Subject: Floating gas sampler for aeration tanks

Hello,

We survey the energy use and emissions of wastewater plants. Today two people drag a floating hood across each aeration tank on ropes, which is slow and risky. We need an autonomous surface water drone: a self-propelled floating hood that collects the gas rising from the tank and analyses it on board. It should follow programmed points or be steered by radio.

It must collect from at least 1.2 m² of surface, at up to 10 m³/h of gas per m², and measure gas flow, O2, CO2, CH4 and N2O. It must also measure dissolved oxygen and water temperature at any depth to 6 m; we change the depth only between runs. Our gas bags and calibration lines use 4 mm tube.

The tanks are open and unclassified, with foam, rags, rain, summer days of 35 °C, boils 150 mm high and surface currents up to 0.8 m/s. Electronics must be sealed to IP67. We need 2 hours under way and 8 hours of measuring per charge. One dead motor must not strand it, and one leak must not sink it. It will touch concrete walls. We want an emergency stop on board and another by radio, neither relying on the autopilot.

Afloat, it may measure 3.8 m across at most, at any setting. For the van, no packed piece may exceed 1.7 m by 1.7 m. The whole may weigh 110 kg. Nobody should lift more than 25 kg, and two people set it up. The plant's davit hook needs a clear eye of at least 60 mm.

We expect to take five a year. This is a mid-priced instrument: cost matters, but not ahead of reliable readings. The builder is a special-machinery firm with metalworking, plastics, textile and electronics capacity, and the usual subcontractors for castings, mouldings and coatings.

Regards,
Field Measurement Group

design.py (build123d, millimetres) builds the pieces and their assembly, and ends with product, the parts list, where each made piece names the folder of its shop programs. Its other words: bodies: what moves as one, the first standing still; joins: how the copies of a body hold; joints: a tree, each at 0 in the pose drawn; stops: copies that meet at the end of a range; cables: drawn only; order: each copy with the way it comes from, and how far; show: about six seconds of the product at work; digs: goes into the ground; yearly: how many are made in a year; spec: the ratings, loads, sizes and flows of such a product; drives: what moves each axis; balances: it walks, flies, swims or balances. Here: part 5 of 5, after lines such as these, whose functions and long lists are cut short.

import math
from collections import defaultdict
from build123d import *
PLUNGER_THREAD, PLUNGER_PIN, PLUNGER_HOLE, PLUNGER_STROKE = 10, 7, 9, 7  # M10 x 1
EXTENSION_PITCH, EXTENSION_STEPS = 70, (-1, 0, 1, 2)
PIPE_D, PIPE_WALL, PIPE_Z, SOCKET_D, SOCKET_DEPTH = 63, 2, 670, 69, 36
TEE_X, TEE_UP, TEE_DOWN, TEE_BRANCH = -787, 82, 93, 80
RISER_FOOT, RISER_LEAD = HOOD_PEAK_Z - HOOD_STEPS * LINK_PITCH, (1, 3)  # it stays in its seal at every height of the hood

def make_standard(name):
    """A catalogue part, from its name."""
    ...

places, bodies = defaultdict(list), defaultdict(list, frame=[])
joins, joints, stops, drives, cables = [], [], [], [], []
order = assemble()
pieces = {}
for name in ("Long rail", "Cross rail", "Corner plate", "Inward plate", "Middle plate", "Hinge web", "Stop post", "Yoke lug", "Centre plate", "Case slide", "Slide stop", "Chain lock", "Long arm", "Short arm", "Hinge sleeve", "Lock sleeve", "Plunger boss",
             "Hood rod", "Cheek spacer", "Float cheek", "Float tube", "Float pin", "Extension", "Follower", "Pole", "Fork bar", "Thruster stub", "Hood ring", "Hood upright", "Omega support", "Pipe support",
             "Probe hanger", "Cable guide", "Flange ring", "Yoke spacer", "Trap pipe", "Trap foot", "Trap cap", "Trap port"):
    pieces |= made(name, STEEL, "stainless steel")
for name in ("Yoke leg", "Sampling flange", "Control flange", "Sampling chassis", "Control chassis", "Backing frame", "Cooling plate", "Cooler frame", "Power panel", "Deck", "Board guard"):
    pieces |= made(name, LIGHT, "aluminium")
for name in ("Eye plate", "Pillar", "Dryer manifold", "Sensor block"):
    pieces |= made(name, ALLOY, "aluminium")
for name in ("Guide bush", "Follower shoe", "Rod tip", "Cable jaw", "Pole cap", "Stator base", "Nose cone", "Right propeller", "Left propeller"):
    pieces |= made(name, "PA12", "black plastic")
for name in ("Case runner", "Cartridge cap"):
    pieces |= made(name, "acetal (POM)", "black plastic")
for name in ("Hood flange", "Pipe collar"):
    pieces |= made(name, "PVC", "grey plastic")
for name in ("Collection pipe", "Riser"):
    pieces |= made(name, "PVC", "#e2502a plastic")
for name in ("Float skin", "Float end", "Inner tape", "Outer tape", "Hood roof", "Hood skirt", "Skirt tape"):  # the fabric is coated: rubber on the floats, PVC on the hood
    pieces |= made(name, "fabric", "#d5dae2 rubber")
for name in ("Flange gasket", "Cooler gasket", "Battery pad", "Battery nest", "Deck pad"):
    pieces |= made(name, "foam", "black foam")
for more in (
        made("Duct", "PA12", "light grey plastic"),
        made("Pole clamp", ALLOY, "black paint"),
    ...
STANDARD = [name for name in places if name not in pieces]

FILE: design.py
pieces |= {name: {"bought": name.split(",")[0], **({} if name.startswith(("NYLON", "ORING", "INSERT")) else {"finish": "stainless steel", "material": "stainless steel 316"})} for name in STANDARD}


def copies(name):
    piece = make_standard(name) if name in STANDARD else globals()["make_" + name.lower().replace(" ", "_").replace("-", "_")]()
    return [place * piece for place in places[name]]


if __name__ == "__main__":
    assembly = Compound(children=[
        *copies("Long rail"),  # Long rail
        *copies("Cross rail"),  # Cross rail
        *copies("Corner plate"),  # Corner plate
        *copies("Hinge web"),  # Hinge web
        *copies("Stop post"),  # Stop post
        *copies("Inward plate"),  # Inward plate
        *copies("Middle plate"),  # Middle plate
        *copies("Yoke lug"),  # Yoke lug
        *copies("Centre plate"),  # Centre plate
        *copies("Case slide"),  # Case slide
        *copies("Slide stop"),  # Slide stop
        *copies("Rail plug"),  # Rail plug
        *copies("Pipe collar"),  # Pipe collar
        *copies("ISO4762 M4x12, thread lock"),  # ISO4762 M4x12, thread lock
        *copies("Long arm"),  # Long arm
        *copies("Hinge sleeve"),  # Hinge sleeve
        *copies("Lock sleeve"),  # Lock sleeve
        *copies("Hood rod"),  # Hood rod
        *copies("Cheek spacer"),  # Cheek spacer
        *copies("Plunger boss"),  # Plunger boss
        *copies("Rod tip"),  # Rod tip
        *copies("Float cheek"),  # Float cheek
        *copies("Float tube"),  # Float tube
        *copies("ISO4017 M6x12, thread lock"),  # ISO4017 M6x12, thread lock
        *copies("NYLON M8"),  # NYLON M8
        *copies("Pivot bolt"),  # Pivot bolt
        *copies("ISO7089 M8"),  # ISO7089 M8
        *copies("ISO7040 M8"),  # ISO7040 M8
        *copies("Lock pin"),  # Lock pin
        *copies("Lock ball"),  # Lock ball
        *copies("Short arm"),  # Short arm
        *copies("Arm plug"),  # Arm plug
        *copies("Pipe support"),  # Pipe support
        *copies("Probe hanger"),  # Probe hanger
        *copies("Cable jaw"),  # Cable jaw
        *copies("Jaw knob"),  # Jaw knob
        *copies("Hood ring"),  # Hood ring
        *copies("Hood upright"),  # Hood upright
        *copies("Hood skirt"),  # Hood skirt
        *copies("Skirt tape"),  # Skirt tape
        *copies("Hem strap"),  # Hem strap
        *copies("Skirt band"),  # Skirt band
        *copies("Hood roof"),  # Hood roof
        *copies("Roof band"),  # Roof band
        *copies("Omega support"),  # Omega support
        *copies("ISO7380 M5x10, thread lock"),  # ISO7380 M5x10, thread lock
        *copies("Hood flange"),  # Hood flange
        *copies("Flange ring"),  # Flange ring
        *copies("ISO4762 M5x20, thread lock"),  # ISO4762 M5x20, thread lock
        *copies("ORING 63x3"),  # ORING 63x3
        *copies("Hood chain"),  # Hood chain
        *copies("Cable coil"),  # Cable coil
        *copies("Coil strap"),  # Coil strap
        *copies("Plunger body"),  # Plunger body
        *copies("Plunger pin"),  # Plunger pin
        *copies("Chain lock"),  # Chain lock
        *copies("Lock knob"),  # Lock knob
        *copies("Float skin"),  # Float skin
        *copies("Inner tape"),  # Inner tape
        *copies("Outer tape"),  # Outer tape
        *copies("Float valve"),  # Float valve
        *copies("Float end"),  # Float end
        *copies("End patch"),  # End patch
        *copies("Float eyelet"),  # Float eyelet
        *copies("Float pin"),  # Float pin
        *copies("Pin clip"),  # Pin clip
        *copies("Clip leg"),  # Clip leg
        *copies("Collection pipe"),  # Collection pipe
        *copies("Saddle branch"),  # Saddle branch
        *copies("Saddle back"),  # Saddle back
        *copies("ISO4762 M6x35"),  # ISO4762 M6x35
        *copies("ISO7040 M6"),  # ISO7040 M6
        *copies("Probe gland"),  # Probe gland
        *copies("Gland seal"),  # Gland seal
        *copies("Air speed probe"),  # Air speed probe
        *copies("Sample tap"),  # Sample tap
        *copies("Pipe band"),  # Pipe band
        *copies("Pipe tee"),  # Pipe tee
        *copies("Pipe elbow"),  # Pipe elbow
        *copies("Riser"),  # Riser
        *copies("Extension"),  # Extension
        *copies("Follower"),  # Follower
        *copies("Follower shoe"),  # Follower shoe
        *copies("Guide bush"),  # Guide bush
        *copies("Fork bar"),  # Fork bar
        *copies("Pole"),  # Pole
        *copies("Thruster stub"),  # Thruster stub
        *copies("Cable splice"),  # Cable splice
        *copies("Foot bush"),  # Foot bush
        *copies("Stator base"),  # Stator base
        *copies("ISO7040 M5"),  # ISO7040 M5
        *copies("Shaft bearing"),  # Shaft bearing
        *copies("Motor stator"),  # Motor stator
        *copies("Motor rotor"),  # Motor rotor
        *copies("Motor shaft"),  # Motor shaft
        *copies("ISO7089 M4"),  # ISO7089 M4
        *copies("Shaft collar"),  # Shaft collar
        *copies("ISO4026 M4x4, thread lock"),  # ISO4026 M4x4, thread lock
        *copies("Right propeller"),  # Right propeller
        *copies("Duct"),  # Duct
        *copies("TAPPING 3.5x16"),  # TAPPING 3.5x16
        *copies("Nose cone"),  # Nose cone
        *copies("Motor socket"),  # Motor socket
        *copies("Socket nut"),  # Socket nut
        *copies("TAPPING 3.5x13"),  # TAPPING 3.5x13
        *copies("ISO4762 M5x45"),  # ISO4762 M5x45
        *copies("Motor plug"),  # Motor plug
        *copies("Left propeller"),  # Left propeller
        *copies("Fork tie"),  # Fork tie
        *copies("Pole clamp"),  # Pole clamp
        *copies("ISO4762 M8x30, nylon patch"),  # ISO4762 M8x30, nylon patch
        *copies("Pole collar"),  # Pole collar
        *copies("ISO4762 M4x16"),  # ISO4762 M4x16
        *copies("Pole cap"),  # Pole cap
        *copies("INSERT M4x4"),  # INSERT M4x4
        *copies("ISO4762 M8x30"),  # ISO4762 M8x30
        *copies("Bumper"),  # Bumper
        *copies("Eye plate"),  # Eye plate
        *copies("Yoke leg"),  # Yoke leg
        *copies("ISO4762 M8x25, thread lock"),  # ISO4762 M8x25, thread lock
        *copies("Yoke spacer"),  # Yoke spacer
        *copies("Yoke knob"),  # Yoke knob
        *copies("Sampling case"),  # Sampling case
        *copies("Case handle"),  # Case handle
        *copies("Purge valve"),  # Purge valve
        *copies("Handle grip"),  # Handle grip
        *copies("Flange gasket"),  # Flange gasket
        *copies("Limiter"),  # Limiter
        *copies("Sampling flange"),  # Sampling flange
        *copies("Backing frame"),  # Backing frame
        *copies("Air speed socket"),  # Air speed socket
        *copies("Oxygen socket"),  # Oxygen socket
        *copies("Link socket"),  # Link socket
        *copies("Bulkhead fitting"),  # Bulkhead fitting
        *copies("Case runner"),  # Case runner
        *copies("ORING 8x2"),  # ORING 8x2
        *copies("ISO7089 M5"),  # ISO7089 M5
        *copies("ISO7380 M5x16, nylon patch"),  # ISO7380 M5x16, nylon patch
        *copies("Sampling chassis"),  # Sampling chassis
        *copies("STANDOFF M3x10"),  # STANDOFF M3x10
        *copies("IO board"),  # IO board
        *copies("ISO4762 M3x8, nylon patch"),  # ISO4762 M3x8, nylon patch
        *copies("Solenoid valve"),  # Solenoid valve
        *copies("Shut-off valve"),  # Shut-off valve
        *copies("Drain pump"),  # Drain pump
        *copies("Sample pump"),  # Sample pump
        *copies("Flow controller"),  # Flow controller
        *copies("N2O sensor"),  # N2O sensor
        *copies("CH4 sensor"),  # CH4 sensor
        *copies("Signal converter"),  # Signal converter
        *copies("ISO4762 M4x8, nylon patch"),  # ISO4762 M4x8, nylon patch
        *copies("Board guard"),  # Board guard
        *copies("Trap pipe"),  # Trap pipe
        *copies("Trap foot"),  # Trap foot
        *copies("Trap cap"),  # Trap cap
        *copies("Trap port"),  # Trap port
        *copies("Block fitting"),  # Block fitting
        *copies("Sensor block"),  # Sensor block
        *copies("ORING 25x2"),  # ORING 25x2
        *copies("ORING 20x2"),  # ORING 20x2
        *copies("ORING 12x2"),  # ORING 12x2
        *copies("ISO4762 M4x40"),  # ISO4762 M4x40
        *copies("CO2 probe"),  # CO2 probe
        *copies("O2 sensor"),  # O2 sensor
        *copies("Humidity sensor"),  # Humidity sensor
        *copies("Dryer manifold"),  # Dryer manifold
        *copies("Manifold fitting"),  # Manifold fitting
        *copies("Manifold plug"),  # Manifold plug
        *copies("Pillar"),  # Pillar
        *copies("ISO4762 M4x35"),  # ISO4762 M4x35
        *copies("Cartridge cap"),  # Cartridge cap
        *copies("ORING 52x2"),  # ORING 52x2
        *copies("ORING 7.5x1.5"),  # ORING 7.5x1.5
        *copies("Cartridge tube"),  # Cartridge tube
        *copies("Desiccant"),  # Desiccant
        *copies("ISO4762 M4x30"),  # ISO4762 M4x30
        *copies("Chassis spacer"),  # Chassis spacer
        *copies("ISO7380 M5x25, nylon patch"),  # ISO7380 M5x25, nylon patch
        *copies("Case lid"),  # Case lid
        *copies("Lid seal"),  # Lid seal
        *copies("Case latch"),  # Case latch
        *copies("Padlock guard"),  # Padlock guard
        *copies("Air speed plug"),  # Air speed plug
        *copies("Oxygen plug"),  # Oxygen plug
        *copies("Plug lock"),  # Plug lock
        *copies("Link plug"),  # Link plug
        *copies("Control case"),  # Control case
        *copies("Control flange"),  # Control flange
        *copies("Thruster socket"),  # Thruster socket
        *copies("Cooler gasket"),  # Cooler gasket
        *copies("Cooling plate"),  # Cooling plate
        *copies("Heat sink"),  # Heat sink
        *copies("Cooler frame"),  # Cooler frame
        *copies("Vent cowl"),  # Vent cowl
        *copies("Control chassis"),  # Control chassis
        *copies("Power panel"),  # Power panel
        *copies("Fuse holder"),  # Fuse holder
        *copies("Cut-off relay"),  # Cut-off relay
        *copies("Branch fuses"),  # Branch fuses
        *copies("Main switch"),  # Main switch
        *copies("ISO4762 M4x10, nylon patch"),  # ISO4762 M4x10, nylon patch
        *copies("Speed controller"),  # Speed controller
        *copies("Battery pad"),  # Battery pad
        *copies("Battery nest"),  # Battery nest
        *copies("Stop switch"),  # Stop switch
        *copies("Stop button"),  # Stop button
        *copies("Vent nut"),  # Vent nut
        *copies("Drive battery"),  # Drive battery
        *copies("Pack plug"),  # Pack plug
        *copies("Instrument battery"),  # Instrument battery
        *copies("Deck"),  # Deck
        *copies("DC converter"),  # DC converter
        *copies("Deck socket"),  # Deck socket
        *copies("Autopilot"),  # Autopilot
        *copies("Satellite receiver"),  # Satellite receiver
        *copies("Radio"),  # Radio
        *copies("Deck pad"),  # Deck pad
        *copies("Thumb screw"),  # Thumb screw
        *copies("Deck plug"),  # Deck plug
        *copies("Thruster plug"),  # Thruster plug
        *copies("Pole tie"),  # Pole tie
        *copies("Cable tie"),  # Cable tie
        *copies("Probe tie"),  # Probe tie
        *copies("Cable guide"),  # Cable guide
        *copies("Guide ring"),  # Guide ring
        *copies("ISO4762 M5x8, thread lock"),  # ISO4762 M5x8, thread lock
        *copies("Oxygen probe"),  # Oxygen probe
        *copies("Probe sinker"),  # Probe sinker
    ])

def each(name, value, keys=range(1, 5)):
    return {name.format(k): value for k in keys}


PORT, STARBOARD = (3, 4, 5, 6), (1, 2, 7, 8)
show = [{"move": each("extension lock {}", PLUNGER_STROKE), "seconds": 0.2},
        {"move": each("extension {}", EXTENSION_PITCH * EXTENSION_STEPS[-1]) | each("pole {}.turn", 30) | each("pole {}.slide", 100), "seconds": 0.8},
        {"move": each("extension lock {}", 0) | each("pole {}.turn", 0) | each("pole {}.slide", 0), "seconds": 0.6},
        {"move": each("propeller {}", 1440, PORT + STARBOARD), "seconds": 1.6, "steady": True},
        {"move": each("propeller {}", 2160, PORT) | each("propeller {}", 720, STARBOARD), "seconds": 1, "steady": True},
        {"move": {"oxygen probe": 150} | each("sampling latch {}", 60, "ab") | each("control latch {}", 60, "ab"), "seconds": 0.8},
        {"move": each("{} lid", 100, ("sampling", "control")), "seconds": 1}]

product = {
    "name": "Autonomous surface water drone (boat)",
    "yearly": 5,
    "pieces": pieces,
    "bodies": bodies,
    "joins": joins,
    "joints": joints,
    "stops": stops,
    "drives": drives,
    "balances": True,  # it floats
    "digs": ["Oxygen probe-1"],  # the probe sinks into the tank, far below the thrusters
    # Rails
    #   11.1 V, 4 x 60 A: each drive pack feeds its fuse and its cut-off relay (70 A), then through a 30 A fuse each of two speed controllers (35 A).
    #   14.8 V, 7.5 A: the instrument pack feeds its fuse, the main switch and the DC converter.
    #   12 V, 5 A: the DC converter feeds the autopilot, the control case's IO board and the relay coils, and the sampling case through the link cable.
    #   5 V, 0.1 A: each IO board makes its own; the autopilot feeds the receiver and the radio.
    #   Charging: with the lid open, a pack's plug is pulled and a balancing charger goes on its two sockets. Each thermistor is read by its pack's protection board.
    # Loads
    #   Motors 2k - 1 and 2k (16 A rated, 26 A peak, sensorless, no brake): the two speed controllers of pack k, socket k, a cable of 6 x 2 mm2 along arm k and down its pole, a plug on each nose.
    #   Speed controllers: the autopilot's PWM outputs; they stop when the radio link is lost.
    #   Stop: the button on the control flange breaks the common feed of the four relay coils, with no software in between; it stays struck until the craft is afloat.
    #     The main switch drops them too, and so does the radio's stop command (outputs 1 to 4 of the control case's IO board, in the coils' returns).
    #   Outputs 5 and 6 of that board are spare. The case is sealed: plate and heat sinks (1.4 W/K) and its walls (2.3 W/K) shed 55 W, 32 of them the controllers',
    #     with the plate 21 K and the air inside 11 K over the day's heat.
    #   Drive packs' voltages: that board's analogue inputs. Instrument pack's voltage, receiver and radio: the autopilot.
    #   Four valves, drain pump and sample pump: outputs 1 to 6 of the sampling case's IO board.
    #   Gas sensors, humidity sensor and flow controller: the signal converter, which has its own 12 V lead and talks on that board's serial plug.
    #   Air speed and oxygen probes: their own cables and sockets, fed by the signal converter; the air speed goes to an analogue input. The two boards talk by RS-485 in the link cable.
    "cables": cables,
    "order": order,
    "show": show,
    "spec": {"grams": 85000, "volts": 11.1, "watts": 800, "run_hours": 2,
             "flows": [{"of": "air", "bar": 0.001, "in": [0, 0, RISER_FOOT + 5], "out": [TEE_X, 0, PIPE_Z + TEE_UP - 10], "bore": 45}]},
}
